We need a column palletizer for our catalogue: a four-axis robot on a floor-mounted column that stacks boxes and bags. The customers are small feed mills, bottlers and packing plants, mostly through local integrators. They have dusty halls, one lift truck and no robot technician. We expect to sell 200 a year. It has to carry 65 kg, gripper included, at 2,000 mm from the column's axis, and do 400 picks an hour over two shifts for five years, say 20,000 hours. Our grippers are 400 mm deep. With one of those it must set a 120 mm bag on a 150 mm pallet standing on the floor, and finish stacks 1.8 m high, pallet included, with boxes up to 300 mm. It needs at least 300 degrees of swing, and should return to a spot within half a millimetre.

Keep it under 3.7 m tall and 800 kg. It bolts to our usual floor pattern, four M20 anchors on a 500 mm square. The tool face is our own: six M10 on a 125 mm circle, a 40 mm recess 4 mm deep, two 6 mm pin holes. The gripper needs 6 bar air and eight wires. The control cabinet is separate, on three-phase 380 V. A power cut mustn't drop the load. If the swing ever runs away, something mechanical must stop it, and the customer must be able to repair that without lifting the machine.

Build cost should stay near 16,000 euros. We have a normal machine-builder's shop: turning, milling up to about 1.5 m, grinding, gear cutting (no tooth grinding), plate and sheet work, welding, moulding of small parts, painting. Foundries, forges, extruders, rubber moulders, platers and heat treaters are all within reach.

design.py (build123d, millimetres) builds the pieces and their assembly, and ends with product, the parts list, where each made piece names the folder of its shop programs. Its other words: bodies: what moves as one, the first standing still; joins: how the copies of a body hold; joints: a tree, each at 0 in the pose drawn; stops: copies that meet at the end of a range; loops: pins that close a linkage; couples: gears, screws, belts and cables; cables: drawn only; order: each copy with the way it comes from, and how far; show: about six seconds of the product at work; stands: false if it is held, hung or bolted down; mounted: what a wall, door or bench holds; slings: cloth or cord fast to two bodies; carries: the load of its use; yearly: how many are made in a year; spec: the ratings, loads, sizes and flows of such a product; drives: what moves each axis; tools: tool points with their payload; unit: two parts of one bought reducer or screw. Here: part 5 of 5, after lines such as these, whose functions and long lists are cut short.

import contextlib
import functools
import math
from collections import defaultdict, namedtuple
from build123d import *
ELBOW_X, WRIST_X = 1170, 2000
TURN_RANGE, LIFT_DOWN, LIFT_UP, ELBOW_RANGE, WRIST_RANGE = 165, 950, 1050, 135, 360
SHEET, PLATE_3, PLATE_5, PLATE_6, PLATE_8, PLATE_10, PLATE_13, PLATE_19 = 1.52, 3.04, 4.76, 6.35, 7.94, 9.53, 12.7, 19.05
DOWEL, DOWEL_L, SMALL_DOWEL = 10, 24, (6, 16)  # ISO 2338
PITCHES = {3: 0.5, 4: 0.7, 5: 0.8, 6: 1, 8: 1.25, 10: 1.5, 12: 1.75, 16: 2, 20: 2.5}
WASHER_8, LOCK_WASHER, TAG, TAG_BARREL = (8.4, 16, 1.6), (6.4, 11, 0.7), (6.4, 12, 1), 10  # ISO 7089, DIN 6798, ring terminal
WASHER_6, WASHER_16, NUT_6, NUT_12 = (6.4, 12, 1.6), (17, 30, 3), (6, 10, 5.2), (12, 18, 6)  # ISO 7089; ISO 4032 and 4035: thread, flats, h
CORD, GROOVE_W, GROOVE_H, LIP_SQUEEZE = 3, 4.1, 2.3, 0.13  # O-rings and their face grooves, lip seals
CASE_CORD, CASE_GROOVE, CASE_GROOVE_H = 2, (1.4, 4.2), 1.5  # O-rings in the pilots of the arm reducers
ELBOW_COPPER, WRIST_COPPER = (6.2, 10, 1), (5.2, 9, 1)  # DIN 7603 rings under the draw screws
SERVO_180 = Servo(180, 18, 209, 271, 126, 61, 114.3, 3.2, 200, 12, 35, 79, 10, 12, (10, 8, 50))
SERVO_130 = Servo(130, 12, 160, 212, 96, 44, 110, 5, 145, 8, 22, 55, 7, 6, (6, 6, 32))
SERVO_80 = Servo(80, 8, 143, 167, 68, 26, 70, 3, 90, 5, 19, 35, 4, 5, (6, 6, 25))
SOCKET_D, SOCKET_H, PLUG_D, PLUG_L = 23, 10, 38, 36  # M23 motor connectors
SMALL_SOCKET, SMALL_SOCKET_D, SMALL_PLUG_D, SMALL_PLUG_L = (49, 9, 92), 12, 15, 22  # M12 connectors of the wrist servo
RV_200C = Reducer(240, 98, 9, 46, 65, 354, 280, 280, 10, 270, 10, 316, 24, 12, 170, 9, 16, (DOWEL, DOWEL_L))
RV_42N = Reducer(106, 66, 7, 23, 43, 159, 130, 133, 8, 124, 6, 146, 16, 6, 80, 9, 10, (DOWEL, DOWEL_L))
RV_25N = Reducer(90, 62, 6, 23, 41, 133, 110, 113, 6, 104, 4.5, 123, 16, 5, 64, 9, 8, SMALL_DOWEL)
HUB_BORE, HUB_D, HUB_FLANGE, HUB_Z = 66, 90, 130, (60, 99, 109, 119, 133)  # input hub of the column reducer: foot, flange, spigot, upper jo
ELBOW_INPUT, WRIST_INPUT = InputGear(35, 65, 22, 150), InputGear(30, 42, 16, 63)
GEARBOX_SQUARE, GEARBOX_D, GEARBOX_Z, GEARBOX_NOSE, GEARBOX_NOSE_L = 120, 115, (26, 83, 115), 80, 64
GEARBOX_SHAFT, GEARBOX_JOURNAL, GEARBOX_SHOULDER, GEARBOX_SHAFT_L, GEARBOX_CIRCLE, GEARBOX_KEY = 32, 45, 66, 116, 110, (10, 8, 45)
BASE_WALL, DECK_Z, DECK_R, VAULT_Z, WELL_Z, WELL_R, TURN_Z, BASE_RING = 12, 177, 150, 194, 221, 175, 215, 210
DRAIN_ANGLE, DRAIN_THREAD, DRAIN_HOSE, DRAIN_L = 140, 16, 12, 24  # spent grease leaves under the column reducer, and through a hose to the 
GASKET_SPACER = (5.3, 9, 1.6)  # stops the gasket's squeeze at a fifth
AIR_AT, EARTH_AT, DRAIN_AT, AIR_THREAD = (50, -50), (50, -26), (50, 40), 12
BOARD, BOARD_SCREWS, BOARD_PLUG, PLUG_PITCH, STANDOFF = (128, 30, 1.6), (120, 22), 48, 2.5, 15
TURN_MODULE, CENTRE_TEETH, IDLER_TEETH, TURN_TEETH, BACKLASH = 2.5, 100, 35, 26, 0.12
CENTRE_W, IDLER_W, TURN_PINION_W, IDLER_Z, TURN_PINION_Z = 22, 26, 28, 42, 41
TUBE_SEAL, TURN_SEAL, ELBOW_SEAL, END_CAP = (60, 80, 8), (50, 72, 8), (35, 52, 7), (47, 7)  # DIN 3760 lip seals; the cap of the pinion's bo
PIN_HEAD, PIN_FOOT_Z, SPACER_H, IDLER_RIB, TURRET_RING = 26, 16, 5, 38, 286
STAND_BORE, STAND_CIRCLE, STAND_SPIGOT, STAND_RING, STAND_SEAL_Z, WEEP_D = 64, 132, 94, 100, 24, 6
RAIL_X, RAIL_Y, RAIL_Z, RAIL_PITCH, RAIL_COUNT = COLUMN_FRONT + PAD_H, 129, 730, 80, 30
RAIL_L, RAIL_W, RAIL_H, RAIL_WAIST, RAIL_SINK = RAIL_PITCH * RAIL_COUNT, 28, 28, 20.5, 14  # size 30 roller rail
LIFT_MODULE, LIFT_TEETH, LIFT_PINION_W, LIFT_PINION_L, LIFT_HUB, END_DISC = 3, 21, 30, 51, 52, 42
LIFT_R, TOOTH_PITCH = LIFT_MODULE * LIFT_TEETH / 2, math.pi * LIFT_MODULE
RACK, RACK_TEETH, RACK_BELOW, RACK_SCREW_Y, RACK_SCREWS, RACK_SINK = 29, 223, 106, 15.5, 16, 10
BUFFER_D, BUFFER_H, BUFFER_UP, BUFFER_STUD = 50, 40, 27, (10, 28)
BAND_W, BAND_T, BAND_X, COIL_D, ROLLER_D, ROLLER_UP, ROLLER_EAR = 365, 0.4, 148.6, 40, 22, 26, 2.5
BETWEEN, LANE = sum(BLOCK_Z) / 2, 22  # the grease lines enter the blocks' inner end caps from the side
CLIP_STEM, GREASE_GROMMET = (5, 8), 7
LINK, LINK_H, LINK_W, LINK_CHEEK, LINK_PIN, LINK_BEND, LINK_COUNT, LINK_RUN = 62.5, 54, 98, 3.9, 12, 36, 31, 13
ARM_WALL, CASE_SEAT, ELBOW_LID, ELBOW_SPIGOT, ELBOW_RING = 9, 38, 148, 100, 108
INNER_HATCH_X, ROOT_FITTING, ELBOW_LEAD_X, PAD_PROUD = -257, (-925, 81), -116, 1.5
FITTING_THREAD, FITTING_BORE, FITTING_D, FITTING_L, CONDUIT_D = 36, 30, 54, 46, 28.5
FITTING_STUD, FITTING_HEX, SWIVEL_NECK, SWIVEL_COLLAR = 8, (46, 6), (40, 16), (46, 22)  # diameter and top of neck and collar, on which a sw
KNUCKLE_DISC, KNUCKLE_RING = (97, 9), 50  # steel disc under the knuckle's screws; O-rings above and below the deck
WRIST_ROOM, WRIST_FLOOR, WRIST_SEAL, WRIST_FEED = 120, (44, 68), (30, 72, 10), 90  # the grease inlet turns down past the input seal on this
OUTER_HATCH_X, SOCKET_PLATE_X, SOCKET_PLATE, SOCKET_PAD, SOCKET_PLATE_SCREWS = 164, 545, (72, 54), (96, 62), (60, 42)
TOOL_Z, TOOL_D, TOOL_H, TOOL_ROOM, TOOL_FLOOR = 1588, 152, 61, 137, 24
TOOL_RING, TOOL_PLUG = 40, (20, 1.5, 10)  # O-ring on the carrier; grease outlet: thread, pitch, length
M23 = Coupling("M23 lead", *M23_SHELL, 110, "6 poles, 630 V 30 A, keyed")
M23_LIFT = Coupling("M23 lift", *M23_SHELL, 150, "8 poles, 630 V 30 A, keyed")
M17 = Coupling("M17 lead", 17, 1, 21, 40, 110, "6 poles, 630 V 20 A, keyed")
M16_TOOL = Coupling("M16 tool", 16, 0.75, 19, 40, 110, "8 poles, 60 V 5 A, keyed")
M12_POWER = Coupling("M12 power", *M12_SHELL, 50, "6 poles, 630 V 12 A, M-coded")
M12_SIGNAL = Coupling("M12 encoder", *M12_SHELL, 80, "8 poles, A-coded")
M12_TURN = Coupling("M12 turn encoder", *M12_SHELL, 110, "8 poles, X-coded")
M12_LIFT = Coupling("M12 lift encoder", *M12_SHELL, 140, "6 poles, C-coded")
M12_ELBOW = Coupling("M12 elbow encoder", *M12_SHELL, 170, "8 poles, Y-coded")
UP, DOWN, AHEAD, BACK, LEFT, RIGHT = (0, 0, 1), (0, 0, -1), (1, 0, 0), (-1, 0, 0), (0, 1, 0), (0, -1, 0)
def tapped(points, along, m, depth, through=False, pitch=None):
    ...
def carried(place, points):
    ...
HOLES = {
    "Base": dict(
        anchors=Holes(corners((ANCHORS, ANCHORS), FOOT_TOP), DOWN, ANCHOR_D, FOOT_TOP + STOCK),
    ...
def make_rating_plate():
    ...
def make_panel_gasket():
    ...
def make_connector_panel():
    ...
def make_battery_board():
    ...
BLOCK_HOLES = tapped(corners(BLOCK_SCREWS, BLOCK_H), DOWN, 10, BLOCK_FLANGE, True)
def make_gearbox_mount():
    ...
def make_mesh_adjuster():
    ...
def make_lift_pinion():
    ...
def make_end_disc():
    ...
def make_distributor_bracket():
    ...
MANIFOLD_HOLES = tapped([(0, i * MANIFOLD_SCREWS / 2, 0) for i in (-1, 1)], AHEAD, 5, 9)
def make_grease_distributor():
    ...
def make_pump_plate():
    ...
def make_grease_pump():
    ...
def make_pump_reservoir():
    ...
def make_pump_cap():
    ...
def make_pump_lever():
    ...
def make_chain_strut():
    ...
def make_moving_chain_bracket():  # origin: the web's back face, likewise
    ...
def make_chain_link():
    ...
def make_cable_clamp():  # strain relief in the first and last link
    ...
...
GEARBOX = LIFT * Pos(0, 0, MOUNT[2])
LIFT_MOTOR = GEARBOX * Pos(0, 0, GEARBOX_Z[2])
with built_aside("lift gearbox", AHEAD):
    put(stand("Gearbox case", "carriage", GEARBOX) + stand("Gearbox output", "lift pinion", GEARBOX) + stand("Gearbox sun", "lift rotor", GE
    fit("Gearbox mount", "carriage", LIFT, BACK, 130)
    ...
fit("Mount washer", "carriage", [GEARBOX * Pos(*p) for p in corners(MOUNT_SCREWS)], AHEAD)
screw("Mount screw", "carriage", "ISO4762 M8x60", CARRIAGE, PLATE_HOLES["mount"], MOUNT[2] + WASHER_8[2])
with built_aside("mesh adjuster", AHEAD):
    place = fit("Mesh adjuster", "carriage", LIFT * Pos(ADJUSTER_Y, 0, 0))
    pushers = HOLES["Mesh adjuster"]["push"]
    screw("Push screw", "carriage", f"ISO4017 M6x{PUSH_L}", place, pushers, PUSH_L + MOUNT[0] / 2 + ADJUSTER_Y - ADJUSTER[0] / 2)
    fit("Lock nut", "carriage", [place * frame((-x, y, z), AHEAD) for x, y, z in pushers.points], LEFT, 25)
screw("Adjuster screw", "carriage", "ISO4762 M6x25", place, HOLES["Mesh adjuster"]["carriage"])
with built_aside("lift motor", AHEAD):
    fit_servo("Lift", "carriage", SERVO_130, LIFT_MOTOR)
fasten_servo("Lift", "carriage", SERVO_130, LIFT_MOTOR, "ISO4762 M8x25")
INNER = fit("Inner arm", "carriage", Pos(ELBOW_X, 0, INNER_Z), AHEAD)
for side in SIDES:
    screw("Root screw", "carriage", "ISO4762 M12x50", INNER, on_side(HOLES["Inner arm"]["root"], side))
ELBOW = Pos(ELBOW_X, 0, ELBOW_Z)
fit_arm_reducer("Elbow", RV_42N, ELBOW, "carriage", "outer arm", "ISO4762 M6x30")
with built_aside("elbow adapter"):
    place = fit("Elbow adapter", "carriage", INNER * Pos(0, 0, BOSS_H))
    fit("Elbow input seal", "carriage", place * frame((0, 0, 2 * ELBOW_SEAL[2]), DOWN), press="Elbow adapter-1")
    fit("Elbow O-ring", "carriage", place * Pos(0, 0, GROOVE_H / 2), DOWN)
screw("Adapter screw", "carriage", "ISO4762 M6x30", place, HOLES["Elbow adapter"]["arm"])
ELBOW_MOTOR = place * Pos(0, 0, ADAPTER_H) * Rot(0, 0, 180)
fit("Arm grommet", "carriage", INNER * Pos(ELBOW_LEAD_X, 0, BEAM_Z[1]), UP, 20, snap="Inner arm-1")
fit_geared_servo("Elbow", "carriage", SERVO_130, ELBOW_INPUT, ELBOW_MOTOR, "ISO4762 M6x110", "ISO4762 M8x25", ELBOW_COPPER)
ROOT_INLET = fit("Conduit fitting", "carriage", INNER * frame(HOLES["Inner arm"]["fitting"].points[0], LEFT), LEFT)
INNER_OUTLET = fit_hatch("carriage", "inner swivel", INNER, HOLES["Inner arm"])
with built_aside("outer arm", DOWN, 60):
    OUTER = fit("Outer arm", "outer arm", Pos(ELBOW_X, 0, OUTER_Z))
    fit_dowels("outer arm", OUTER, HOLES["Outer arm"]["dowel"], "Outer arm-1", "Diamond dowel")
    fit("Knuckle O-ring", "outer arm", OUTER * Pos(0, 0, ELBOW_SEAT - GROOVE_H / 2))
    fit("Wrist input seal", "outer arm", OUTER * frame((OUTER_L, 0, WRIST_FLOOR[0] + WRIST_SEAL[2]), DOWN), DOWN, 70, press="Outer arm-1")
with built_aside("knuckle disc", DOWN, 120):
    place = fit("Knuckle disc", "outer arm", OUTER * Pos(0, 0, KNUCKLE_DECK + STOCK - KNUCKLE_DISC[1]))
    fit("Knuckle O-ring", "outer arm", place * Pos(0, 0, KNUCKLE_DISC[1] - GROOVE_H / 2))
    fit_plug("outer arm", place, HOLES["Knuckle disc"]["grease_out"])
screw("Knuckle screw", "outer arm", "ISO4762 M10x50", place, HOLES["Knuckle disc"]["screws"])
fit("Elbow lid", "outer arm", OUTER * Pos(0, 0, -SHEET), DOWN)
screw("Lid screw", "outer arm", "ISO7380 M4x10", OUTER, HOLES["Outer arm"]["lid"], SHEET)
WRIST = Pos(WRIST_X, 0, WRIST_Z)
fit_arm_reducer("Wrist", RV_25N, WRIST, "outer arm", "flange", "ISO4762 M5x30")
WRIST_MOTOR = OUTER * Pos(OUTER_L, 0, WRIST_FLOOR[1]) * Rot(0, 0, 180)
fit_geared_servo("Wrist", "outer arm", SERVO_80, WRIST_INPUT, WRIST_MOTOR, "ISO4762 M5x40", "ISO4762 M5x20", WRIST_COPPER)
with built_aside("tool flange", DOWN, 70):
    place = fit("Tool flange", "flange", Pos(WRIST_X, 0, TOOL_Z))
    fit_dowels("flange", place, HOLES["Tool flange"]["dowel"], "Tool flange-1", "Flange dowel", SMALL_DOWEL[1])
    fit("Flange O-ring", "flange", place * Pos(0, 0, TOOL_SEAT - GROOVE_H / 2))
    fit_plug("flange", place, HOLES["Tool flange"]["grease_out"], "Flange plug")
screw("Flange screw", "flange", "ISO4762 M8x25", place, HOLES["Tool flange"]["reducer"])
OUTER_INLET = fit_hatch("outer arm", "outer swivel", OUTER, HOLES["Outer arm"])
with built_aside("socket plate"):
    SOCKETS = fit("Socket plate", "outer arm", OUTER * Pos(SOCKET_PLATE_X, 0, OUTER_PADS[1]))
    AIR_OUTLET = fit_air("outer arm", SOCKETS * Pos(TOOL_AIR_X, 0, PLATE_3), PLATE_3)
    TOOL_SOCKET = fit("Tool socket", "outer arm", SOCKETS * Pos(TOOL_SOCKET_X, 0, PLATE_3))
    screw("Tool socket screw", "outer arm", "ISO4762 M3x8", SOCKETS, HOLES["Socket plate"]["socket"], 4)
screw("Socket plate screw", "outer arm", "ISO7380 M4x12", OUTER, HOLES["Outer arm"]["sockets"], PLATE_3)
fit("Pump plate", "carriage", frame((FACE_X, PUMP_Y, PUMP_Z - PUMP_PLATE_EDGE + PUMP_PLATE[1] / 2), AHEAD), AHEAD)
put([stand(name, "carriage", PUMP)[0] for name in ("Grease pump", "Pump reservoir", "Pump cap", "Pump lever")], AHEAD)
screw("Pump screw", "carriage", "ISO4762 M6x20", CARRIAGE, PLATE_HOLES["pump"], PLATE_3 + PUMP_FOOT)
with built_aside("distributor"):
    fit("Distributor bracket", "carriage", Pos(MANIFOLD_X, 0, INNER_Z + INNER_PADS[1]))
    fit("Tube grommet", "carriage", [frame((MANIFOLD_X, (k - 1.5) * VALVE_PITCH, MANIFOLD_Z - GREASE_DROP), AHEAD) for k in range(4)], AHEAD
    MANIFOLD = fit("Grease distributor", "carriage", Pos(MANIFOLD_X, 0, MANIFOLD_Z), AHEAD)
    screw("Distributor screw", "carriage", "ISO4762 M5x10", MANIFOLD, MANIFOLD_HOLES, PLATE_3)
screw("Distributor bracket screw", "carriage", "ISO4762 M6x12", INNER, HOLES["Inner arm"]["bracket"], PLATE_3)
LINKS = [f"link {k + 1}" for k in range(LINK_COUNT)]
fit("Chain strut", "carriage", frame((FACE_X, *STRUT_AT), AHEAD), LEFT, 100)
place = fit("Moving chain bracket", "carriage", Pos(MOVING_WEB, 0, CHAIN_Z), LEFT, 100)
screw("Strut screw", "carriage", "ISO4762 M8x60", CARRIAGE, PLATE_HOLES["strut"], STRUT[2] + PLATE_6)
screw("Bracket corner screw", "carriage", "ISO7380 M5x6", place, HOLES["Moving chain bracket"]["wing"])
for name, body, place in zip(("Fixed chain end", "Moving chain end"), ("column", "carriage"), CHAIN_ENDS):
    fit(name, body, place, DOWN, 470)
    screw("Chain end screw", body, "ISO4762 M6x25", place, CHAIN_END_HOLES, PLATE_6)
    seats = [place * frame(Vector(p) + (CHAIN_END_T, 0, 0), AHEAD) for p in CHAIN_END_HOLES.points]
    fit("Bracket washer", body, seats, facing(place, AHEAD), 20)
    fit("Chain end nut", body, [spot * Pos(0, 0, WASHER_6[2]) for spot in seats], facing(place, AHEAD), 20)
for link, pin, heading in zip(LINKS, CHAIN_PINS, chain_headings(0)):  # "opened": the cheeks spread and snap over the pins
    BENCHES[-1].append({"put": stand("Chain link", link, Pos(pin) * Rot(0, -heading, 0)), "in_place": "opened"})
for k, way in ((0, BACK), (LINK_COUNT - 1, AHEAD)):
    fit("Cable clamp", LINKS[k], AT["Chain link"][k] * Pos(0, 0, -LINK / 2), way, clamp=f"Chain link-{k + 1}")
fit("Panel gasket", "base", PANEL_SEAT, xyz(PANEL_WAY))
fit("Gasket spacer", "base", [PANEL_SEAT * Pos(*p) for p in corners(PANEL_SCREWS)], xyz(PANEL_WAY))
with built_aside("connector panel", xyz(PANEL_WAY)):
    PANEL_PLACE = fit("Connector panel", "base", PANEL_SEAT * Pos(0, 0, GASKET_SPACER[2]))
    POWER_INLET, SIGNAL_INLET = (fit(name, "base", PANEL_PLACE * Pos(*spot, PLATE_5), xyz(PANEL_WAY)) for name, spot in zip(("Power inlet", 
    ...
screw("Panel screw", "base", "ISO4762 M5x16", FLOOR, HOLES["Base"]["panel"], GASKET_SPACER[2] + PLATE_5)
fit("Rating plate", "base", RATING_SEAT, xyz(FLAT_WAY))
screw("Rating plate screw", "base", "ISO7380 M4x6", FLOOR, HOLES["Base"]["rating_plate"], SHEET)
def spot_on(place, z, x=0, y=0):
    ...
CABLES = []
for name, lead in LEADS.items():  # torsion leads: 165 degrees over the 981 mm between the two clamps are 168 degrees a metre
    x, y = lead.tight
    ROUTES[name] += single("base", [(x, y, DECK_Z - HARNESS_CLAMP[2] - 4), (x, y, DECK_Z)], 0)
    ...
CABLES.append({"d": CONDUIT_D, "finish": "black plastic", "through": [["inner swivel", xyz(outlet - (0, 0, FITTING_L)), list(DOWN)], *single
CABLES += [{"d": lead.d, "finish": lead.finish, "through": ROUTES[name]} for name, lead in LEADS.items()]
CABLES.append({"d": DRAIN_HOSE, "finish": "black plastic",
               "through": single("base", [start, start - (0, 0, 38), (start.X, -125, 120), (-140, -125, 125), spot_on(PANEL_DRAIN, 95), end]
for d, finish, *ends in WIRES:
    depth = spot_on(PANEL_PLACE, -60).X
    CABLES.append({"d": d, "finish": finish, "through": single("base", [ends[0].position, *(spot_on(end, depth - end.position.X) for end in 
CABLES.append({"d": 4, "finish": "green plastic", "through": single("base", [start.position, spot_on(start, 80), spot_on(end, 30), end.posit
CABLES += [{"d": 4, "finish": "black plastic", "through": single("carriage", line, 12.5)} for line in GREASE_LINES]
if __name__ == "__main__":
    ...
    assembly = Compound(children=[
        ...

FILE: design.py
        AT["Gearbox sun"][0] * make_gearbox_sun(),  # Gearbox sun-1
        AT["Gearbox mount"][0] * make_gearbox_mount(),  # Gearbox mount-1
        *[place * make_screw(SCREWS["Gearbox screw"]) for place in AT["Gearbox screw"]],  # Gearbox screw
        AT["Gearbox key"][0] * make_key(GEARBOX_KEY),  # Gearbox key-1
        AT["Lift pinion"][0] * make_lift_pinion(),  # Lift pinion-1
        AT["End disc"][0] * make_end_disc(),  # End disc-1
        AT["Pinion screw"][0] * make_screw(SCREWS["Pinion screw"]),  # Pinion screw-1
        *[place * make_washer(*WASHER_8) for place in AT["Mount washer"]],  # Mount washer
        *[place * make_screw(SCREWS["Mount screw"]) for place in AT["Mount screw"]],  # Mount screw
        *[place * make_screw(SCREWS["Mount blanking screw"]) for place in AT["Mount blanking screw"]],  # Mount blanking screw
        AT["Mesh adjuster"][0] * make_mesh_adjuster(),  # Mesh adjuster-1
        *[place * make_push_screw() for place in AT["Push screw"]],  # Push screw
        *[place * make_nut(*NUT_6) for place in AT["Lock nut"]],  # Lock nut
        *[place * make_screw(SCREWS["Adjuster screw"]) for place in AT["Adjuster screw"]],  # Adjuster screw
        AT["Lift motor housing"][0] * make_servo_housing(SERVO_130),  # Lift motor housing-1
        AT["Lift motor stator"][0] * make_servo_stator(SERVO_130),  # Lift motor stator-1
        AT["Lift motor brake"][0] * make_servo_brake(SERVO_130),  # Lift motor brake-1
        AT["Lift motor encoder"][0] * make_servo_encoder(SERVO_130),  # Lift motor encoder-1
        AT["Lift motor rotor"][0] * make_servo_rotor(SERVO_130),  # Lift motor rotor-1
        AT["Lift motor key"][0] * make_key(SERVO_130.key),  # Lift motor key-1
        *[place * make_screw(SCREWS["Lift motor screw"]) for place in AT["Lift motor screw"]],  # Lift motor screw
        AT["Inner arm"][0] * make_inner_arm(),  # Inner arm-1
        *[place * make_screw(SCREWS["Root screw"]) for place in AT["Root screw"]],  # Root screw
        AT["Elbow reducer case"][0] * make_reducer_case(RV_42N),  # Elbow reducer case-1
        AT["Elbow reducer carrier"][0] * make_reducer_carrier(RV_42N, ELBOW_INPUT),  # Elbow reducer carrier-1
        *[place * make_main_bearing(RV_42N) for place in AT["Elbow main bearing"]],  # Elbow main bearing
        AT["Elbow reducer seal"][0] * make_reducer_seal(RV_42N),  # Elbow reducer seal-1
        AT["Elbow case O-ring"][0] * make_o_ring(RV_42N.pilot - 2 * CASE_GROOVE_H, CASE_CORD),  # Elbow case O-ring-1
        *[place * make_screw(SCREWS["Elbow case screw"]) for place in AT["Elbow case screw"]],  # Elbow case screw
        AT["Elbow adapter"][0] * make_elbow_adapter(),  # Elbow adapter-1
        AT["Elbow input seal"][0] * make_lip_seal(ELBOW_SEAL),  # Elbow input seal-1
        AT["Elbow O-ring"][0] * make_o_ring(ELBOW_RING),  # Elbow O-ring-1
        *[place * make_screw(SCREWS["Adapter screw"]) for place in AT["Adapter screw"]],  # Adapter screw
        AT["Arm grommet"][0] * make_grommet(HOLES["Inner arm"]["leads"].d, ARM_WALL),  # Arm grommet-1
        AT["Elbow motor housing"][0] * make_servo_housing(SERVO_130),  # Elbow motor housing-1
        AT["Elbow motor stator"][0] * make_servo_stator(SERVO_130),  # Elbow motor stator-1
        AT["Elbow motor brake"][0] * make_servo_brake(SERVO_130),  # Elbow motor brake-1
        AT["Elbow motor encoder"][0] * make_servo_encoder(SERVO_130),  # Elbow motor encoder-1
        AT["Elbow motor rotor"][0] * make_servo_rotor(SERVO_130),  # Elbow motor rotor-1
        AT["Elbow motor key"][0] * make_key(SERVO_130.key),  # Elbow motor key-1
        *[place * make_angled_plug() for place in AT["Angled power plug"]],  # Angled power plug
        *[place * make_angled_plug() for place in AT["Angled encoder plug"]],  # Angled encoder plug
        AT["Elbow input gear"][0] * make_input_gear(ELBOW_INPUT, SERVO_130),  # Elbow input gear-1
        AT["Elbow sealing ring"][0] * make_washer(*ELBOW_COPPER),  # Elbow sealing ring-1
        AT["Elbow draw screw"][0] * make_screw(SCREWS["Elbow draw screw"]),  # Elbow draw screw-1
        *[place * make_screw(SCREWS["Elbow motor screw"]) for place in AT["Elbow motor screw"]],  # Elbow motor screw
        AT["Conduit fitting"][0] * make_conduit_fitting(),  # Conduit fitting-1
        *[place * make_swivel_nipple() for place in AT["Swivel nipple"]],  # Swivel nipple
        *[place * make_swivel_sleeve() for place in AT["Swivel sleeve"]],  # Swivel sleeve
        *[place * make_hatch() for place in AT["Hatch"]],  # Hatch
        *[place * make_screw(SCREWS["Hatch screw"]) for place in AT["Hatch screw"]],  # Hatch screw
        *[place * make_grease_plug() for place in AT["Grease plug"]],  # Grease plug
        AT["Outer arm"][0] * make_outer_arm(),  # Outer arm-1
        *[place * make_o_ring(KNUCKLE_RING) for place in AT["Knuckle O-ring"]],  # Knuckle O-ring
        AT["Knuckle disc"][0] * make_knuckle_disc(),  # Knuckle disc-1
        *[place * make_screw(SCREWS["Knuckle screw"]) for place in AT["Knuckle screw"]],  # Knuckle screw
        AT["Elbow lid"][0] * make_elbow_lid(),  # Elbow lid-1
        *[place * make_screw(SCREWS["Lid screw"]) for place in AT["Lid screw"]],  # Lid screw
        AT["Wrist reducer case"][0] * make_reducer_case(RV_25N),  # Wrist reducer case-1
        AT["Wrist reducer carrier"][0] * make_reducer_carrier(RV_25N, WRIST_INPUT),  # Wrist reducer carrier-1
        *[place * make_main_bearing(RV_25N) for place in AT["Wrist main bearing"]],  # Wrist main bearing
        AT["Wrist reducer seal"][0] * make_reducer_seal(RV_25N),  # Wrist reducer seal-1
        AT["Wrist case O-ring"][0] * make_o_ring(RV_25N.pilot - 2 * CASE_GROOVE_H, CASE_CORD),  # Wrist case O-ring-1
        *[place * make_screw(SCREWS["Wrist case screw"]) for place in AT["Wrist case screw"]],  # Wrist case screw
        AT["Wrist input seal"][0] * make_lip_seal(WRIST_SEAL),  # Wrist input seal-1
        AT["Wrist motor housing"][0] * make_servo_housing(SERVO_80),  # Wrist motor housing-1
        AT["Wrist motor stator"][0] * make_servo_stator(SERVO_80),  # Wrist motor stator-1
        AT["Wrist motor brake"][0] * make_servo_brake(SERVO_80),  # Wrist motor brake-1
        AT["Wrist motor encoder"][0] * make_servo_encoder(SERVO_80),  # Wrist motor encoder-1
        AT["Wrist motor rotor"][0] * make_servo_rotor(SERVO_80),  # Wrist motor rotor-1
        AT["Wrist motor key"][0] * make_key(SERVO_80.key),  # Wrist motor key-1
        *[place * make_coded_plug(M12_POWER) for place in AT["M12 power plug"]],  # M12 power plug
        *[place * make_coded_plug(M12_SIGNAL) for place in AT["M12 encoder plug"]],  # M12 encoder plug
        AT["Wrist input gear"][0] * make_input_gear(WRIST_INPUT, SERVO_80),  # Wrist input gear-1
        AT["Wrist sealing ring"][0] * make_washer(*WRIST_COPPER),  # Wrist sealing ring-1
        AT["Wrist draw screw"][0] * make_screw(SCREWS["Wrist draw screw"]),  # Wrist draw screw-1
        *[place * make_screw(SCREWS["Wrist motor screw"]) for place in AT["Wrist motor screw"]],  # Wrist motor screw
        AT["Tool flange"][0] * make_tool_flange(),  # Tool flange-1
        AT["Flange dowel"][0] * make_diamond_dowel(*SMALL_DOWEL),  # Flange dowel-1
        AT["Flange O-ring"][0] * make_o_ring(TOOL_RING),  # Flange O-ring-1
        AT["Flange plug"][0] * make_grease_plug(TOOL_PLUG[0], TOOL_PLUG[2]),  # Flange plug-1
        *[place * make_screw(SCREWS["Flange screw"]) for place in AT["Flange screw"]],  # Flange screw
        AT["Socket plate"][0] * make_socket_plate(),  # Socket plate-1
        *[place * make_air_fitting() for place in AT["Air fitting"]],  # Air fitting
        *[place * make_nut(*NUT_12) for place in AT["Bulkhead nut"]],  # Bulkhead nut
        AT["Tool socket"][0] * make_tool_socket(),  # Tool socket-1
        *[place * make_screw(SCREWS["Tool socket screw"]) for place in AT["Tool socket screw"]],  # Tool socket screw
        *[place * make_screw(SCREWS["Socket plate screw"]) for place in AT["Socket plate screw"]],  # Socket plate screw
        AT["Pump plate"][0] * make_pump_plate(),  # Pump plate-1
        AT["Grease pump"][0] * make_grease_pump(),  # Grease pump-1
        AT["Pump reservoir"][0] * make_pump_reservoir(),  # Pump reservoir-1
        AT["Pump cap"][0] * make_pump_cap(),  # Pump cap-1
        AT["Pump lever"][0] * make_pump_lever(),  # Pump lever-1
        *[place * make_screw(SCREWS["Pump screw"]) for place in AT["Pump screw"]],  # Pump screw
        AT["Distributor bracket"][0] * make_distributor_bracket(),  # Distributor bracket-1
        *[place * make_grommet(GREASE_GROMMET, PLATE_3, 1) for place in AT["Tube grommet"]],  # Tube grommet
        AT["Grease distributor"][0] * make_grease_distributor(),  # Grease distributor-1
        *[place * make_screw(SCREWS["Distributor screw"]) for place in AT["Distributor screw"]],  # Distributor screw
        *[place * make_screw(SCREWS["Distributor bracket screw"]) for place in AT["Distributor bracket screw"]],  # Distributor bracket screw
        AT["Chain strut"][0] * make_chain_strut(),  # Chain strut-1
        AT["Moving chain bracket"][0] * make_moving_chain_bracket(),  # Moving chain bracket-1
        *[place * make_screw(SCREWS["Strut screw"]) for place in AT["Strut screw"]],  # Strut screw
        AT["Bracket corner screw"][0] * make_screw(SCREWS["Bracket corner screw"]),  # Bracket corner screw-1
        AT["Fixed chain end"][0] * make_fixed_chain_end(),  # Fixed chain end-1
        *[place * make_screw(SCREWS["Chain end screw"]) for place in AT["Chain end screw"]],  # Chain end screw
        *[place * make_nut(*NUT_6, insert=1.8) for place in AT["Chain end nut"]],  # Chain end nut
        AT["Moving chain end"][0] * make_moving_chain_end(),  # Moving chain end-1
        *[place * make_chain_link() for place in AT["Chain link"]],  # Chain link
        *[place * make_cable_clamp() for place in AT["Cable clamp"]],  # Cable clamp
        AT["Panel gasket"][0] * make_panel_gasket(),  # Panel gasket-1
        *[place * make_washer(*GASKET_SPACER) for place in AT["Gasket spacer"]],  # Gasket spacer
        AT["Connector panel"][0] * make_connector_panel(),  # Connector panel-1
        AT["Power inlet"][0] * make_inlet(8, 3),  # Power inlet-1
        AT["Signal inlet"][0] * make_inlet(7, 6),  # Signal inlet-1
        *[place * make_screw(SCREWS["Inlet screw"]) for place in AT["Inlet screw"]],  # Inlet screw
        AT["Earth screw"][0] * make_screw(SCREWS["Earth screw"]),  # Earth screw-1
        *[place * make_standoff() for place in AT["Standoff"]],  # Standoff
        AT["Battery board"][0] * make_battery_board(),  # Battery board-1
        *[place * make_screw(SCREWS["Board screw"]) for place in AT["Board screw"]],  # Board screw
        *[place * make_screw(SCREWS["Panel screw"]) for place in AT["Panel screw"]],  # Panel screw
        AT["Rating plate"][0] * make_rating_plate(),  # Rating plate-1
        *[place * make_screw(SCREWS["Rating plate screw"]) for place in AT["Rating plate screw"]],  # Rating plate screw
    ])


# ---------------------------------------------------------------- product
def threads(*patterns):
    return [{"male": False, "d": h.thread, "pitch": h.pitch, "from": xyz(p), "to": xyz(Vector(p) + Vector(h.along) * h.thread_depth)} for h in patterns if h.thread for p in h.points]


def stud(d, pitch, length, place=FLOOR):
    return [{"male": True, "d": d, "pitch": pitch, "from": xyz(place.position), "to": xyz(spot_on(place, -length))}]


def made(material, finish, *names):
    return {name: {"folder": name.lower().replace(" ", "_"), "material": material, "finish": finish} for name in names}


def bought(name, material, finish, grams, tapped_for=None):
    return {"bought": name, "material": material, "finish": finish, "grams": grams, **({"threads": tapped_for} if tapped_for else {})}


def servo(axis, s, rating, brake, grams):
    name = f"AC servo motor {s.frame} mm, {rating}, with thermal protector, 24 V holding brake of {brake} N m and multi-turn absolute encoder"
    power, encoder = (stud(SMALL_SOCKET_D if s is SERVO_80 else SOCKET_D, 1, -SOCKET_H, socket) for socket in servo_sockets(s))
    parts = (("housing", "aluminium", "black paint", power + encoder if s is SERVO_80 else power), ("stator", "electrical steel", "copper", None), ("brake", "steel", "blackened steel", None),
             ("encoder", "aluminium", "black paint", None if s is SERVO_80 else encoder), ("rotor", "steel", "bright steel", threads(shaft_end(s))))
    return {f"{axis} motor {part}": bought(name, material, finish, g, holes) for (part, material, finish, holes), g in zip(parts, grams)}


def reducer(axis, r, name, grams):
    parts = (("reducer case", threads(case_holes(r))), ("reducer carrier", threads(carrier_holes(r))), ("main bearing", None),
             ("input hub", threads(HUB_HOLES)) if r is RV_200C else ("input gear", None))
    return {**{f"{axis} {part}": bought(name, "bearing steel", "ground steel", g, holes) for (part, holes), g in zip(parts, grams)},
            f"{axis} reducer seal": bought(name, "rubber NBR", "black rubber", grams[-1])}


def coupling(c, kind, material, finish, grams):
    """A feed-through and its plug."""
    return {f"{c.name} feed-through": bought(f"M{c.thread} panel feed-through coupler, {c.rating}", "brass", "nickel", grams[0],
                                             stud(c.thread, c.pitch, STUB) + stud(c.thread, c.pitch, -SOCKET_H, Pos(0, 0, COLLAR_H))),
            f"{c.name} plug": bought(f"M{c.thread} {kind} plug, {c.rating}", material, finish, grams[1], threads(tapped([(0, 0, 0)], UP, c.thread, SOCKET_H, pitch=c.pitch)))}


def parallel_key(size):
    return bought("parallel key DIN6885 A {} x {} x {}, steel C45".format(*size), "steel C45", "bright steel", round(math.prod(size) * 0.0075, 1))


def hinge(name, on, moves, at, axis=UP, **words):
    return {"name": name, "type": "hinge", "on": on, "moves": moves, "at": xyz(at), "axis": list(axis), **words}


def behind_plug(place, piece, port):
    holes = HOLES[piece][port]
    return xyz(carried(place, [Vector(holes.points[0]) + Vector(holes.along) * 14])[0])


def chain_bends(lift):
    headings = chain_headings(lift)
    return [b - a for a, b in zip([0] + headings, headings)]

def swivel_turns(elbow):
    """Both swivels keep to the plane of the loop, which runs from one to the other."""
    span = Vector(OUTER_HATCH_X, 0).rotate(Axis.Z, elbow) - (INNER_HATCH_X, 0)
    swing = math.degrees(math.atan2(span.Y, span.X))
    return {"inner swivel": round(swing, 2), "outer swivel": round(swing - elbow, 2)}


def cycle(*stations):
    """Moves from station to station (turn, lift, elbow, wrist, seconds), easing in and out; the chain's bend rolls on link by link."""
    steps = []
    for start, (*end, seconds) in zip(((0, 0, 0, 0), *stations), stations):
        count = max(round(abs(end[1] - start[1]) / (2 * LINK)), 1)
        for k in range(count):
            pose = {axis: round(a + (b - a) * (k + 1) / count, 2) for axis, a, b in zip(("turn", "lift", "elbow", "wrist"), start, end)}
            bends = [now - drawn for now, drawn in zip(chain_bends(pose["lift"]), chain_bends(0))]
            share = (math.acos(1 - 2 * (k + 1) / count) - math.acos(1 - 2 * k / count)) / math.pi
            steps.append({"move": {**pose, **swivel_turns(pose["elbow"]), **dict(zip(LINKS[1:-3], bends[1:-3]))}, "seconds": round(seconds * share, 2), "steady": count > 1})
    return steps


RED, BLACK, STEEL = "#e3161c paint", "black paint", "mild steel S235"
TURN_RATIO, LIFT_RATIO, ELBOW_RATIO, WRIST_RATIO = 35, 10, 105, 81
GUIDE = f"roller guide 30, rail with long flanged block, {RAIL_L} long, 47.6 kN for 100 km"
PLANETARY = f"planetary gearbox {GEARBOX_D} mm with long output nose on taper roller bearings, {LIFT_RATIO} to 1, 230 N m, 9 kN radial"
TURN_REDUCER = f"hollow cycloidal reducer size 200C, {TURN_RATIO} to 1, 1960 N m"
M23_NUT = threads(tapped([(0, 0, 0)], UP, SOCKET_D, SOCKET_H, pitch=1))
HAND_PUMP = "hand grease pump with 350 cm3 reservoir"
SWIVEL = "swivel conduit fitting M36 x 1.5 for 28.5 mm corrugated conduit"
RESIN = "steel-filled epoxy casting resin for machine seats, 150 MPa in compression"
CHAIN = "cable drag chain 44 x 80 inside, pitch 62.5, R 100, with end brackets"
WAY_COVER = f"roll-up way cover {BAND_W} wide, spring roller with coated fabric band and end bar"

product = {
    "name": "Column palletizer, 65 kg, 2,000 mm span",
    "yearly": 200,
    "pieces": {
        **made("ductile iron", BLACK, "Base", "Turret"),
        **made("ductile iron", RED, "Inner arm"),
        **made("aluminium A356", RED, "Outer arm"),  # temper T6
        **made(STEEL, RED, "Column flange", "Column front", "Column back", "Column side", "Column chain side", "Diaphragm", "Column top plate", "Gusset", "Lifting lug",
               "Rail pad", "Rack pad", "Service cover", "Elbow lid"),
        **made(STEEL, BLACK, "Connector panel", "Sill", "Top cap", "Fascia", "Carriage plate", "Skirt", "Pump plate"),
        **made("structural steel S355", BLACK, "Distributor bracket", "Fixed chain bracket", "Moving chain bracket"),
        **made(STEEL, "blackened steel", "Stop block", "Mesh adjuster", "Chain strut"),
        **made(STEEL, "zinc steel", "Socket plate", "End disc", "Hatch"),
        **made("structural steel S355", "zinc steel", "Plug shelf"),
        **made("steel C45", "blackened steel", "Tool flange", "Knuckle disc", "Stop cage"),
        **made("alloy steel 42CrMo4", "blackened steel", "Stop dog"),
        **made("wear steel 450 HB", "blackened steel", "Stop anvil"),
        **made("steel C45", "bright steel", "Cable tube", "Idler pin"),
        **made("alloy steel 42CrMo4", "bright steel", "Centre gear", "Idler gear", "Turn pinion", "Lift pinion"),
        **made("aluminium 6061-T6", BLACK, "Motor stand"),
        **made("aluminium 6061-T6", "aluminium", "Elbow adapter", "Gearbox mount"),
        **made("aluminium 6063-T6", BLACK, "Side guard"),
        **made("aluminium 5052-H32", BLACK, "Rating plate"),
        **made("aluminium 1050-H14", "aluminium", "Crush pad"),
        **made("acetal (POM)", "white plastic", "Tube liner"),
        **made("rubber NBR", "black rubber", "Panel gasket"),
        **made("FR4", "green", "Battery board"),
        **servo("Turn", SERVO_180, "380 V 2.9 kW 18.6 N m", 40, (4500, 8200, 2600, 600, 3600)),
        **servo("Lift", SERVO_130, "380 V 2.6 kW 10 N m", 20, (2300, 4600, 1700, 400, 2000)),
        **servo("Elbow", SERVO_130, "380 V 1.5 kW 7.2 N m", 12, (2300, 3600, 1500, 400, 1700)),
        **servo("Wrist", SERVO_80, "220 V 0.75 kW 2.4 N m", 3.2, (800, 1300, 650, 150, 700)),
        **reducer("Turn", RV_200C, TURN_REDUCER, (11000, 31000, 900, 1600, 150)),
        "Turn hub bearing": bought(TURN_REDUCER, "bearing steel", "ground steel", 150),
        **reducer("Elbow", RV_42N, f"cycloidal reducer size 42N with capped crank bores, {ELBOW_RATIO} to 1, 412 N m", (1900, 4100, 140, 450, 20)),
        **reducer("Wrist", RV_25N, f"cycloidal reducer size 25N with capped crank bores, {WRIST_RATIO} to 1, 245 N m", (1150, 2500, 70, 170, 10)),
        "Gearbox case": bought(PLANETARY, "steel", "aluminium", 5200, threads(*GEARBOX_HOLES)),
        "Gearbox output": bought(PLANETARY, "steel", "ground steel", 2300, threads(GEARBOX_END)),
        "Gearbox sun": bought(PLANETARY, "steel", "ground steel", 450),
        "Guide rail": bought(GUIDE, "bearing steel", "ground steel", round(4.9 * RAIL_L)),
        "Guide block": bought(GUIDE, "bearing steel", "ground steel", 1700, threads(BLOCK_HOLES)),
        "Rack": bought(f"gear rack module {LIFT_MODULE}, {RACK} x {RACK}, {RACK_TEETH} teeth, hardened and ground", "steel C45", "ground steel", 11960),
        **{name: bought(RESIN, "epoxy resin", "dark grey plastic", grams) for name, grams in (("Foot bed", 900), ("Master rail bed", 790), ("Second rail bed", 610), ("Rack bed", 540))},
        "Buffer": bought("rubber stop buffer 50 x 40, stud M10 x 28, 90 J", "rubber", "black rubber", 150, stud(BUFFER_STUD[0], PITCHES[10], BUFFER_STUD[1])),
        "Band roller": bought(WAY_COVER, "steel", "zinc steel", 900),
        "Lower band": bought(WAY_COVER, "fabric", "black plastic", 420),
        "Upper band": bought(WAY_COVER, "fabric", "black plastic", 420),
        "Band bar": bought(WAY_COVER, "aluminium", BLACK, 110),
        "Chain link": bought(CHAIN, "PA6-GF30", "black plastic", 95),
        "Fixed chain end": bought(CHAIN, "PA6-GF30", "black plastic", 60, threads(CHAIN_END_HOLES)),
        "Moving chain end": bought(CHAIN, "PA6-GF30", "black plastic", 60, threads(CHAIN_END_HOLES)),
        "Cable clamp": bought("clip-in strain relief clamp for a drag chain 80 wide inside", "TPE", "black plastic", 12),
        "Grease pump": bought(HAND_PUMP, "aluminium", "aluminium", 1100),
        "Pump reservoir": bought(HAND_PUMP, "PC", "black plastic", 60),
        "Pump cap": bought(HAND_PUMP, "aluminium", "aluminium", 100),
        "Pump lever": bought(HAND_PUMP, "steel", BLACK, 220),
        "Grease distributor": bought("metering grease distributor, 6 outlets for 4 mm tube, one of them plugged", "aluminium", "aluminium", 450, threads(MANIFOLD_HOLES)),
        "Grease plug": bought("taper screw plug DIN 906 M10 x 1", "steel", "blackened steel", 3.9, stud(10, 1, 8)),
        "Flange plug": bought("taper screw plug DIN 906 M20 x 1.5", "steel", "blackened steel", 20, stud(*TOOL_PLUG)),
        "Drain fitting": bought("bulkhead push-in fitting M16 x 1.5 for 12 mm tube, tapped M10 x 1", "brass", "nickel", 50, stud(DRAIN_THREAD, 1.5, DRAIN_STUD) + threads(DRAIN_PORT)),
        "Harness clamp": bought("split cable entry frame with a slit strain relief insert for 11 leads", "PA6-GF30", "black plastic", 90),
        "Conduit holder": bought("holder for 28.5 mm corrugated conduit", "PA6", "black plastic", 18),
        **coupling(M23, "slim power", "zinc", "nickel", (70, 80)),
        **coupling(M23_LIFT, "slim power", "zinc", "nickel", (70, 80)),
        **coupling(M17, "power", "zinc", "nickel", (45, 50)),
        **coupling(M16_TOOL, "signal", "zinc", "nickel", (38, 35)),
        **coupling(M12_POWER, "power", "PA6", "black plastic", (24, 15)),
        **{name: piece for c in (M12_SIGNAL, M12_TURN, M12_LIFT, M12_ELBOW) for name, piece in coupling(c, "signal", "PA6", "black plastic", (22, 14)).items()},
        "Eye bolt": bought("lifting eye bolt DIN 580 M20", "steel", "zinc steel", 419, stud(20, PITCHES[20], 30)),
        "Conduit fitting": bought("conduit fitting M36 x 1.5 with strain relief", "PA6", "black plastic", 60, stud(FITTING_THREAD, 1.5, FITTING_STUD)),
        "Swivel nipple": bought(SWIVEL, "PA6", "black plastic", 25, stud(FITTING_THREAD, 1.5, FITTING_STUD)),
        "Swivel sleeve": bought(SWIVEL, "PA6", "black plastic", 55),
        "Air fitting": bought("bulkhead push-in fitting M12 x 1 for 8 mm tube", "brass", "nickel", 18, stud(AIR_THREAD, 1, 14)),
        "Tool socket": bought("flanged feed-through terminal socket, 8 poles, 24 V 8 A", "PA6", "green plastic", 14),
        "Power inlet": bought("heavy-duty connector size 10B, bulkhead housing with two levers, modules with 6 poles of 500 V 40 A, 16 smaller poles and PE", "aluminium", "grey paint", 210),
        "Signal inlet": bought("heavy-duty connector size 10B, bulkhead housing with two levers, 42 poles, 50 V 10 A", "aluminium", "grey paint", 190),
        "M23 power plug": bought("M23 power plug in a boot, 6 poles, 630 V 30 A, keyed", "zinc", "black plastic", 110, M23_NUT),
        "M23 encoder plug": bought("M23 signal plug in a boot, 12 poles, keyed", "zinc", "black plastic", 100, M23_NUT),
        "Angled power plug": bought("angled M23 power plug in a boot, 6 poles, 630 V 30 A, keyed", "zinc", "black plastic", 120, M23_NUT),
        "Angled encoder plug": bought("angled M23 signal plug in a boot, 12 poles, keyed", "zinc", "black plastic", 110, M23_NUT),
        "Earth tag": bought("angled ring terminal M6 for 4 mm2", "copper", "tin", 2),
        "Standoff": bought("brass hexagon pillar M3 x 15 with stud", "brass", "brass", 3.3,
                           stud(3, PITCHES[3], 6) + threads(tapped([(0, 0, STANDOFF)], DOWN, 3, 6))),
        "Lead grommet": bought("rubber grommet for a 36 mm hole in 8 mm plate", "rubber", "black rubber", 6),
        "Tube grommet": bought("rubber grommet for a 7 mm hole in 3 mm plate", "rubber", "black rubber", 0.5),
        "Arm grommet": bought("rubber grommet for a 36 mm hole in 9 mm plate", "rubber", "black rubber", 6),
        "Exit grommet": bought("rubber grommet for a 60 mm hole in 8 mm plate", "rubber", "black rubber", 10),
        "Tube seal": bought("rotary shaft seal 60 x 80 x 8, type A, nbr", "rubber", "black rubber", 39),
        "Turn input seal": bought("rotary shaft seal 50 x 72 x 8, type A, nbr", "rubber", "black rubber", 36),
        "Elbow input seal": bought("rotary shaft seal 35 x 52 x 7, type A, nbr", "rubber", "black rubber", 18),
        "Wrist input seal": bought("rotary shaft seal 30 x 72 x 10, type A, nbr", "rubber", "black rubber", 45),
        "Base O-ring": {"bought": f"ORING {BASE_RING}x{CORD}"},
        "Turret O-ring": {"bought": f"ORING {TURRET_RING}x{CORD}"},
        "Stand O-ring": {"bought": f"ORING {STAND_RING}x{CORD}"},
        "Elbow O-ring": {"bought": f"ORING {ELBOW_RING}x{CORD}"},
        "Elbow case O-ring": {"bought": f"ORING {RV_42N.pilot - 2 * CASE_GROOVE_H:g}x{CASE_CORD}"},
        "Wrist case O-ring": {"bought": f"ORING {RV_25N.pilot - 2 * CASE_GROOVE_H:g}x{CASE_CORD}"},
        "Knuckle O-ring": {"bought": f"ORING {KNUCKLE_RING}x{CORD}"},
        "Flange O-ring": {"bought": f"ORING {TOOL_RING}x{CORD}"},
        "Elbow sealing ring": bought("copper sealing ring DIN 7603 A 6 x 10 x 1", "copper", "copper", 0.4),
        "Wrist sealing ring": bought("copper sealing ring DIN 7603 A 5 x 9 x 1", "copper", "copper", 0.4),
        "End cap": bought("rubber-coated bore end cap 47 x 7, nbr", "rubber", "black rubber", 14),
        "Idler bearing inner": {"bought": "BEARING 6004"},
        "Idler bearing outer": {"bought": "BEARING 6004"},
        "Pinion bearing inner": bought("deep groove ball bearing 6010 C3, 50 x 80 x 16", "bearing steel", "ground steel", 90),
        "Pinion bearing outer": bought("deep groove ball bearing 6010 C3, 50 x 80 x 16", "bearing steel", "ground steel", 170),
        "Centre bearing inner": bought("deep groove ball bearing 6816, 80 x 100 x 10", "bearing steel", "ground steel", 55),
        "Centre bearing outer": bought("deep groove ball bearing 6816, 80 x 100 x 10", "bearing steel", "ground steel", 95),
        "Idler spacer": bought("spacer ring 20 x 25 x 5, ground", "steel", "ground steel", 7),
        "Idler shim": bought("spacer ring 20 x 25 x 2, ground", "steel", "ground steel", 3),
        "Pinion circlip": bought("shaft circlip DIN 471 50 x 2, groove 47 x 2.15", "spring steel", "blackened spring steel", 9.8),
        "Turn motor key": parallel_key(SERVO_180.key),
        "Lift motor key": parallel_key(SERVO_130.key),
        "Elbow motor key": parallel_key(SERVO_130.key),
        "Wrist motor key": parallel_key(SERVO_80.key),
        "Gearbox key": parallel_key(GEARBOX_KEY),
        "Dowel": {"bought": "ISO2338 10x24"},
        "Diamond dowel": bought("diamond dowel pin 10 m6 x 24, hardened and ground", "steel", "ground steel", 12),
        "Flange dowel": bought("diamond dowel pin 6 m6 x 16, hardened and ground", "steel", "ground steel", 2.9),
        "Lock nut": {"bought": "ISO4032 M6"},
        "Chain end nut": {"bought": "ISO7040 M6"},
        "Bulkhead nut": {"bought": "ISO4035 M12x1"},
        "Bracket washer": {"bought": "ISO7089 M6"},
        "Gasket spacer": bought("spacer ring 5.3 x 9 x 1.6", "steel", "zinc steel", 0.5),
        "Tube clip": bought("push-in clip for 4 mm tube, barbed stem for a 5 mm hole", "PA6", "black plastic", 0.8),
        "Mount washer": {"bought": "ISO7089 M8"},
        "Column washer": {"bought": "ISO7089 M16"},
        "Toothed washer": bought("toothed lock washer DIN 6798 A M6", "spring steel", "zinc steel", 0.4),
        **{name: {"bought": size, "finish": "zinc steel"} for name, size in SCREWS.items()},
    },
    "bodies": dict(BODIES),
    "joins": JOINS,
    "joints": [
        hinge("turn", "base", "column", spot_on(TURN, RV_200C.length / 2), range=[-TURN_RANGE, TURN_RANGE]),
        {"name": "lift", "type": "slide", "on": "column", "moves": "carriage", "at": [RAIL_X + RAIL_H, 0, BETWEEN], "axis": list(UP), "range": [-LIFT_DOWN, LIFT_UP]},
        hinge("elbow", "carriage", "outer arm", spot_on(ELBOW, RV_42N.length / 2), range=[-ELBOW_RANGE, ELBOW_RANGE]),
        hinge("wrist", "outer arm", "flange", spot_on(WRIST, RV_25N.length / 2), range=[-WRIST_RANGE, WRIST_RANGE]),
        hinge("centre gear", "column", "centre gear", spot_on(TURN, HUB_Z[1])),
        hinge("idler", "column", "idler", spot_on(IDLER, IDLER_W / 2)),
        hinge("turn rotor", "column", "turn rotor", TURN_MOTOR.position),
        hinge("lift pinion", "carriage", "lift pinion", GEARBOX.position, AHEAD),
        hinge("lift rotor", "carriage", "lift rotor", LIFT_MOTOR.position, AHEAD),
        hinge("elbow rotor", "carriage", "elbow rotor", ELBOW_MOTOR.position),
        hinge("wrist rotor", "outer arm", "wrist rotor", WRIST_MOTOR.position),
        hinge("inner swivel", "carriage", "inner swivel", INNER_OUTLET.position, slack=True),
        hinge("outer swivel", "outer arm", "outer swivel", OUTER_INLET.position, slack=True),
        *[hinge(link, on, link, pin, RIGHT, limp=True, range=[-3 - bend, LINK_BEND + 2 - bend]) for link, on, pin, bend in zip(LINKS, ["column"] + LINKS, CHAIN_PINS, chain_bends(0))],
    ],
    "stops": [{"joint": "lift", "at": -LIFT_DOWN, "between": ["Buffer-4", "Buffer-1"]}, {"joint": "lift", "at": LIFT_UP, "between": ["Buffer-6", "Buffer-3"]}],
    "loops": [{"between": [LINKS[-1], "carriage"], "at": xyz(CHAIN_PINS[-1]), "axis": list(LEFT)}],
    "couples": [
        {"follows": "centre gear", "drive": "turn", "ratio": -TURN_RATIO, "between": ["Turn input hub-1", "Turn reducer carrier-1"], "unit": True},
        {"follows": "idler", "drive": "centre gear", "ratio": -CENTRE_TEETH / IDLER_TEETH, "between": ["Idler gear-1", "Centre gear-1"]},
        {"follows": "turn rotor", "drive": "idler", "ratio": -IDLER_TEETH / TURN_TEETH, "between": ["Turn pinion-1", "Idler gear-1"]},
        {"follows": "lift pinion", "drive": "lift", "ratio": -math.degrees(1 / LIFT_R), "between": ["Lift pinion-1", "Rack-1"]},
        {"follows": "lift rotor", "drive": "lift pinion", "ratio": LIFT_RATIO, "between": ["Gearbox sun-1", "Gearbox output-1"], "unit": True},
        {"follows": "elbow rotor", "drive": "elbow", "ratio": ELBOW_RATIO, "between": ["Elbow input gear-1", "Elbow reducer carrier-1"], "unit": True},
        {"follows": "wrist rotor", "drive": "wrist", "ratio": WRIST_RATIO, "between": ["Wrist input gear-1", "Wrist reducer carrier-1"], "unit": True},
    ],
    "slings": [["Lower band-1", "column", "carriage"], ["Upper band-1", "column", "carriage"]],
    "drives": [
        {"joint": "turn", "by": ["Turn motor stator-1", "Turn motor rotor-1"], "rated": 1960, "peak": 4600, "speed": 90, "brake": True},
        {"joint": "lift", "by": ["Lift motor stator-1", "Lift motor rotor-1"], "rated": 3000, "peak": 7000, "speed": 780, "brake": True},
        {"joint": "elbow", "by": ["Elbow motor stator-1", "Elbow motor rotor-1"], "rated": 412, "peak": 1029, "speed": 140, "brake": True},
        {"joint": "wrist", "by": ["Wrist motor stator-1", "Wrist motor rotor-1"], "rated": 150, "peak": 450, "speed": 220, "brake": True},
    ],
    "tools": [{"on": "Tool flange-1", "at": [WRIST_X, 0, TOOL_Z], "payload_kg": 65}],

    # Rails. The cabinet (3 x 380 V, 7.8 kVA) holds controller, four drives, their breakers, the fuses of the 24 V rails, contactors and stop button;
    # the stop drops the contactors and the brake rail. Each motor's thermal protector is read through its encoder.
    #   drive 1, 380 V, 12 A (peak 28 A)   power inlet 1-3     turn power cable, 4 x 2.5 + 2 x 0.75 mm2    turn motor
    #   drive 2, 380 V, 8.4 A (peak 21 A)  power inlet 4-6     lift power cable, 4 x 2.5 + 2 x 0.75 mm2    lift motor
    #   drive 3, 380 V, 5.4 A (peak 14 A)  power inlet 7-9     elbow power cable, 4 x 1.5 + 2 x 0.5 mm2    elbow motor
    #   drive 4, 220 V, 4 A (peak 12 A)    power inlet 10-12   wrist power cable, 4 x 0.75 + 2 x 0.5 mm2   wrist motor
    #   24 V 4 A, a brake output a drive   power inlet 13-20   the thin pair of each power cable           four brakes
    #   5 V 0.2 A and RS-485 a drive       signal inlet 1-24   four encoder cables, 3 x 2 x 0.2 mm2        four encoders
    #   3.6 V 0.2 mA, fused battery board  signal inlet 1-24   battery lead, third pair of those cables    turn counters of the encoders
    #   24 V 2 A and six I/O, controller   signal inlet 25-32  tool cable, 8 x 0.25 mm2                    tool socket
    #   air, 6 bar                         air inlet           8 mm hose                                   air outlet
    #   protective earth                   power inlet PE      4 mm2 wires, and a core of each power cable base, column, carriage, motor frames
    # Each lead is two lengths: torsion cable from its inlet to the plug shelf in the column, and drag-chain cable from there on.
    # The four that pass the elbow's loop are robot cable and hose, made for the chain and for 180 degrees of twist a metre; the loop asks 80.
    "cables": CABLES,
    "order": BENCHES[0],
    "show": cycle((-40, -625, 70, -30, 1.4), (-40, -750, 70, -30, 0.4), (-40, -500, 70, -30, 0.6), (50, 500, -70, 110, 2.1), (50, 375, -70, 110, 0.4), (50, 500, -70, 110, 0.4), (0, 0, 0, 0, 1.2)),
    "carries": [{"on": ["Tool flange-1"], "newtons": 640}],
    "spec": {"grams": 653000, "flows": [
        {"of": "air", "bar": 6, "in": xyz(AIR_INLET.position), "out": xyz(AIR_OUTLET.position), "bore": 5},
        {"of": "grease", "bar": 0.3, "in": behind_plug(TURRET, "Turret", "grease_in"), "out": behind_plug(FLOOR, "Base", "grease_way")},
        {"of": "grease", "bar": 0.3, "in": behind_plug(INNER, "Inner arm", "grease_in"), "out": behind_plug(AT["Knuckle disc"][0], "Knuckle disc", "grease_out")},
        {"of": "grease", "bar": 0.3, "in": behind_plug(OUTER, "Outer arm", "grease_in"), "out": behind_plug(AT["Tool flange"][0], "Tool flange", "grease_out")}]},
    "stands": False,
    "mounted": ["Base-1"],  # on four M20 floor anchors
}
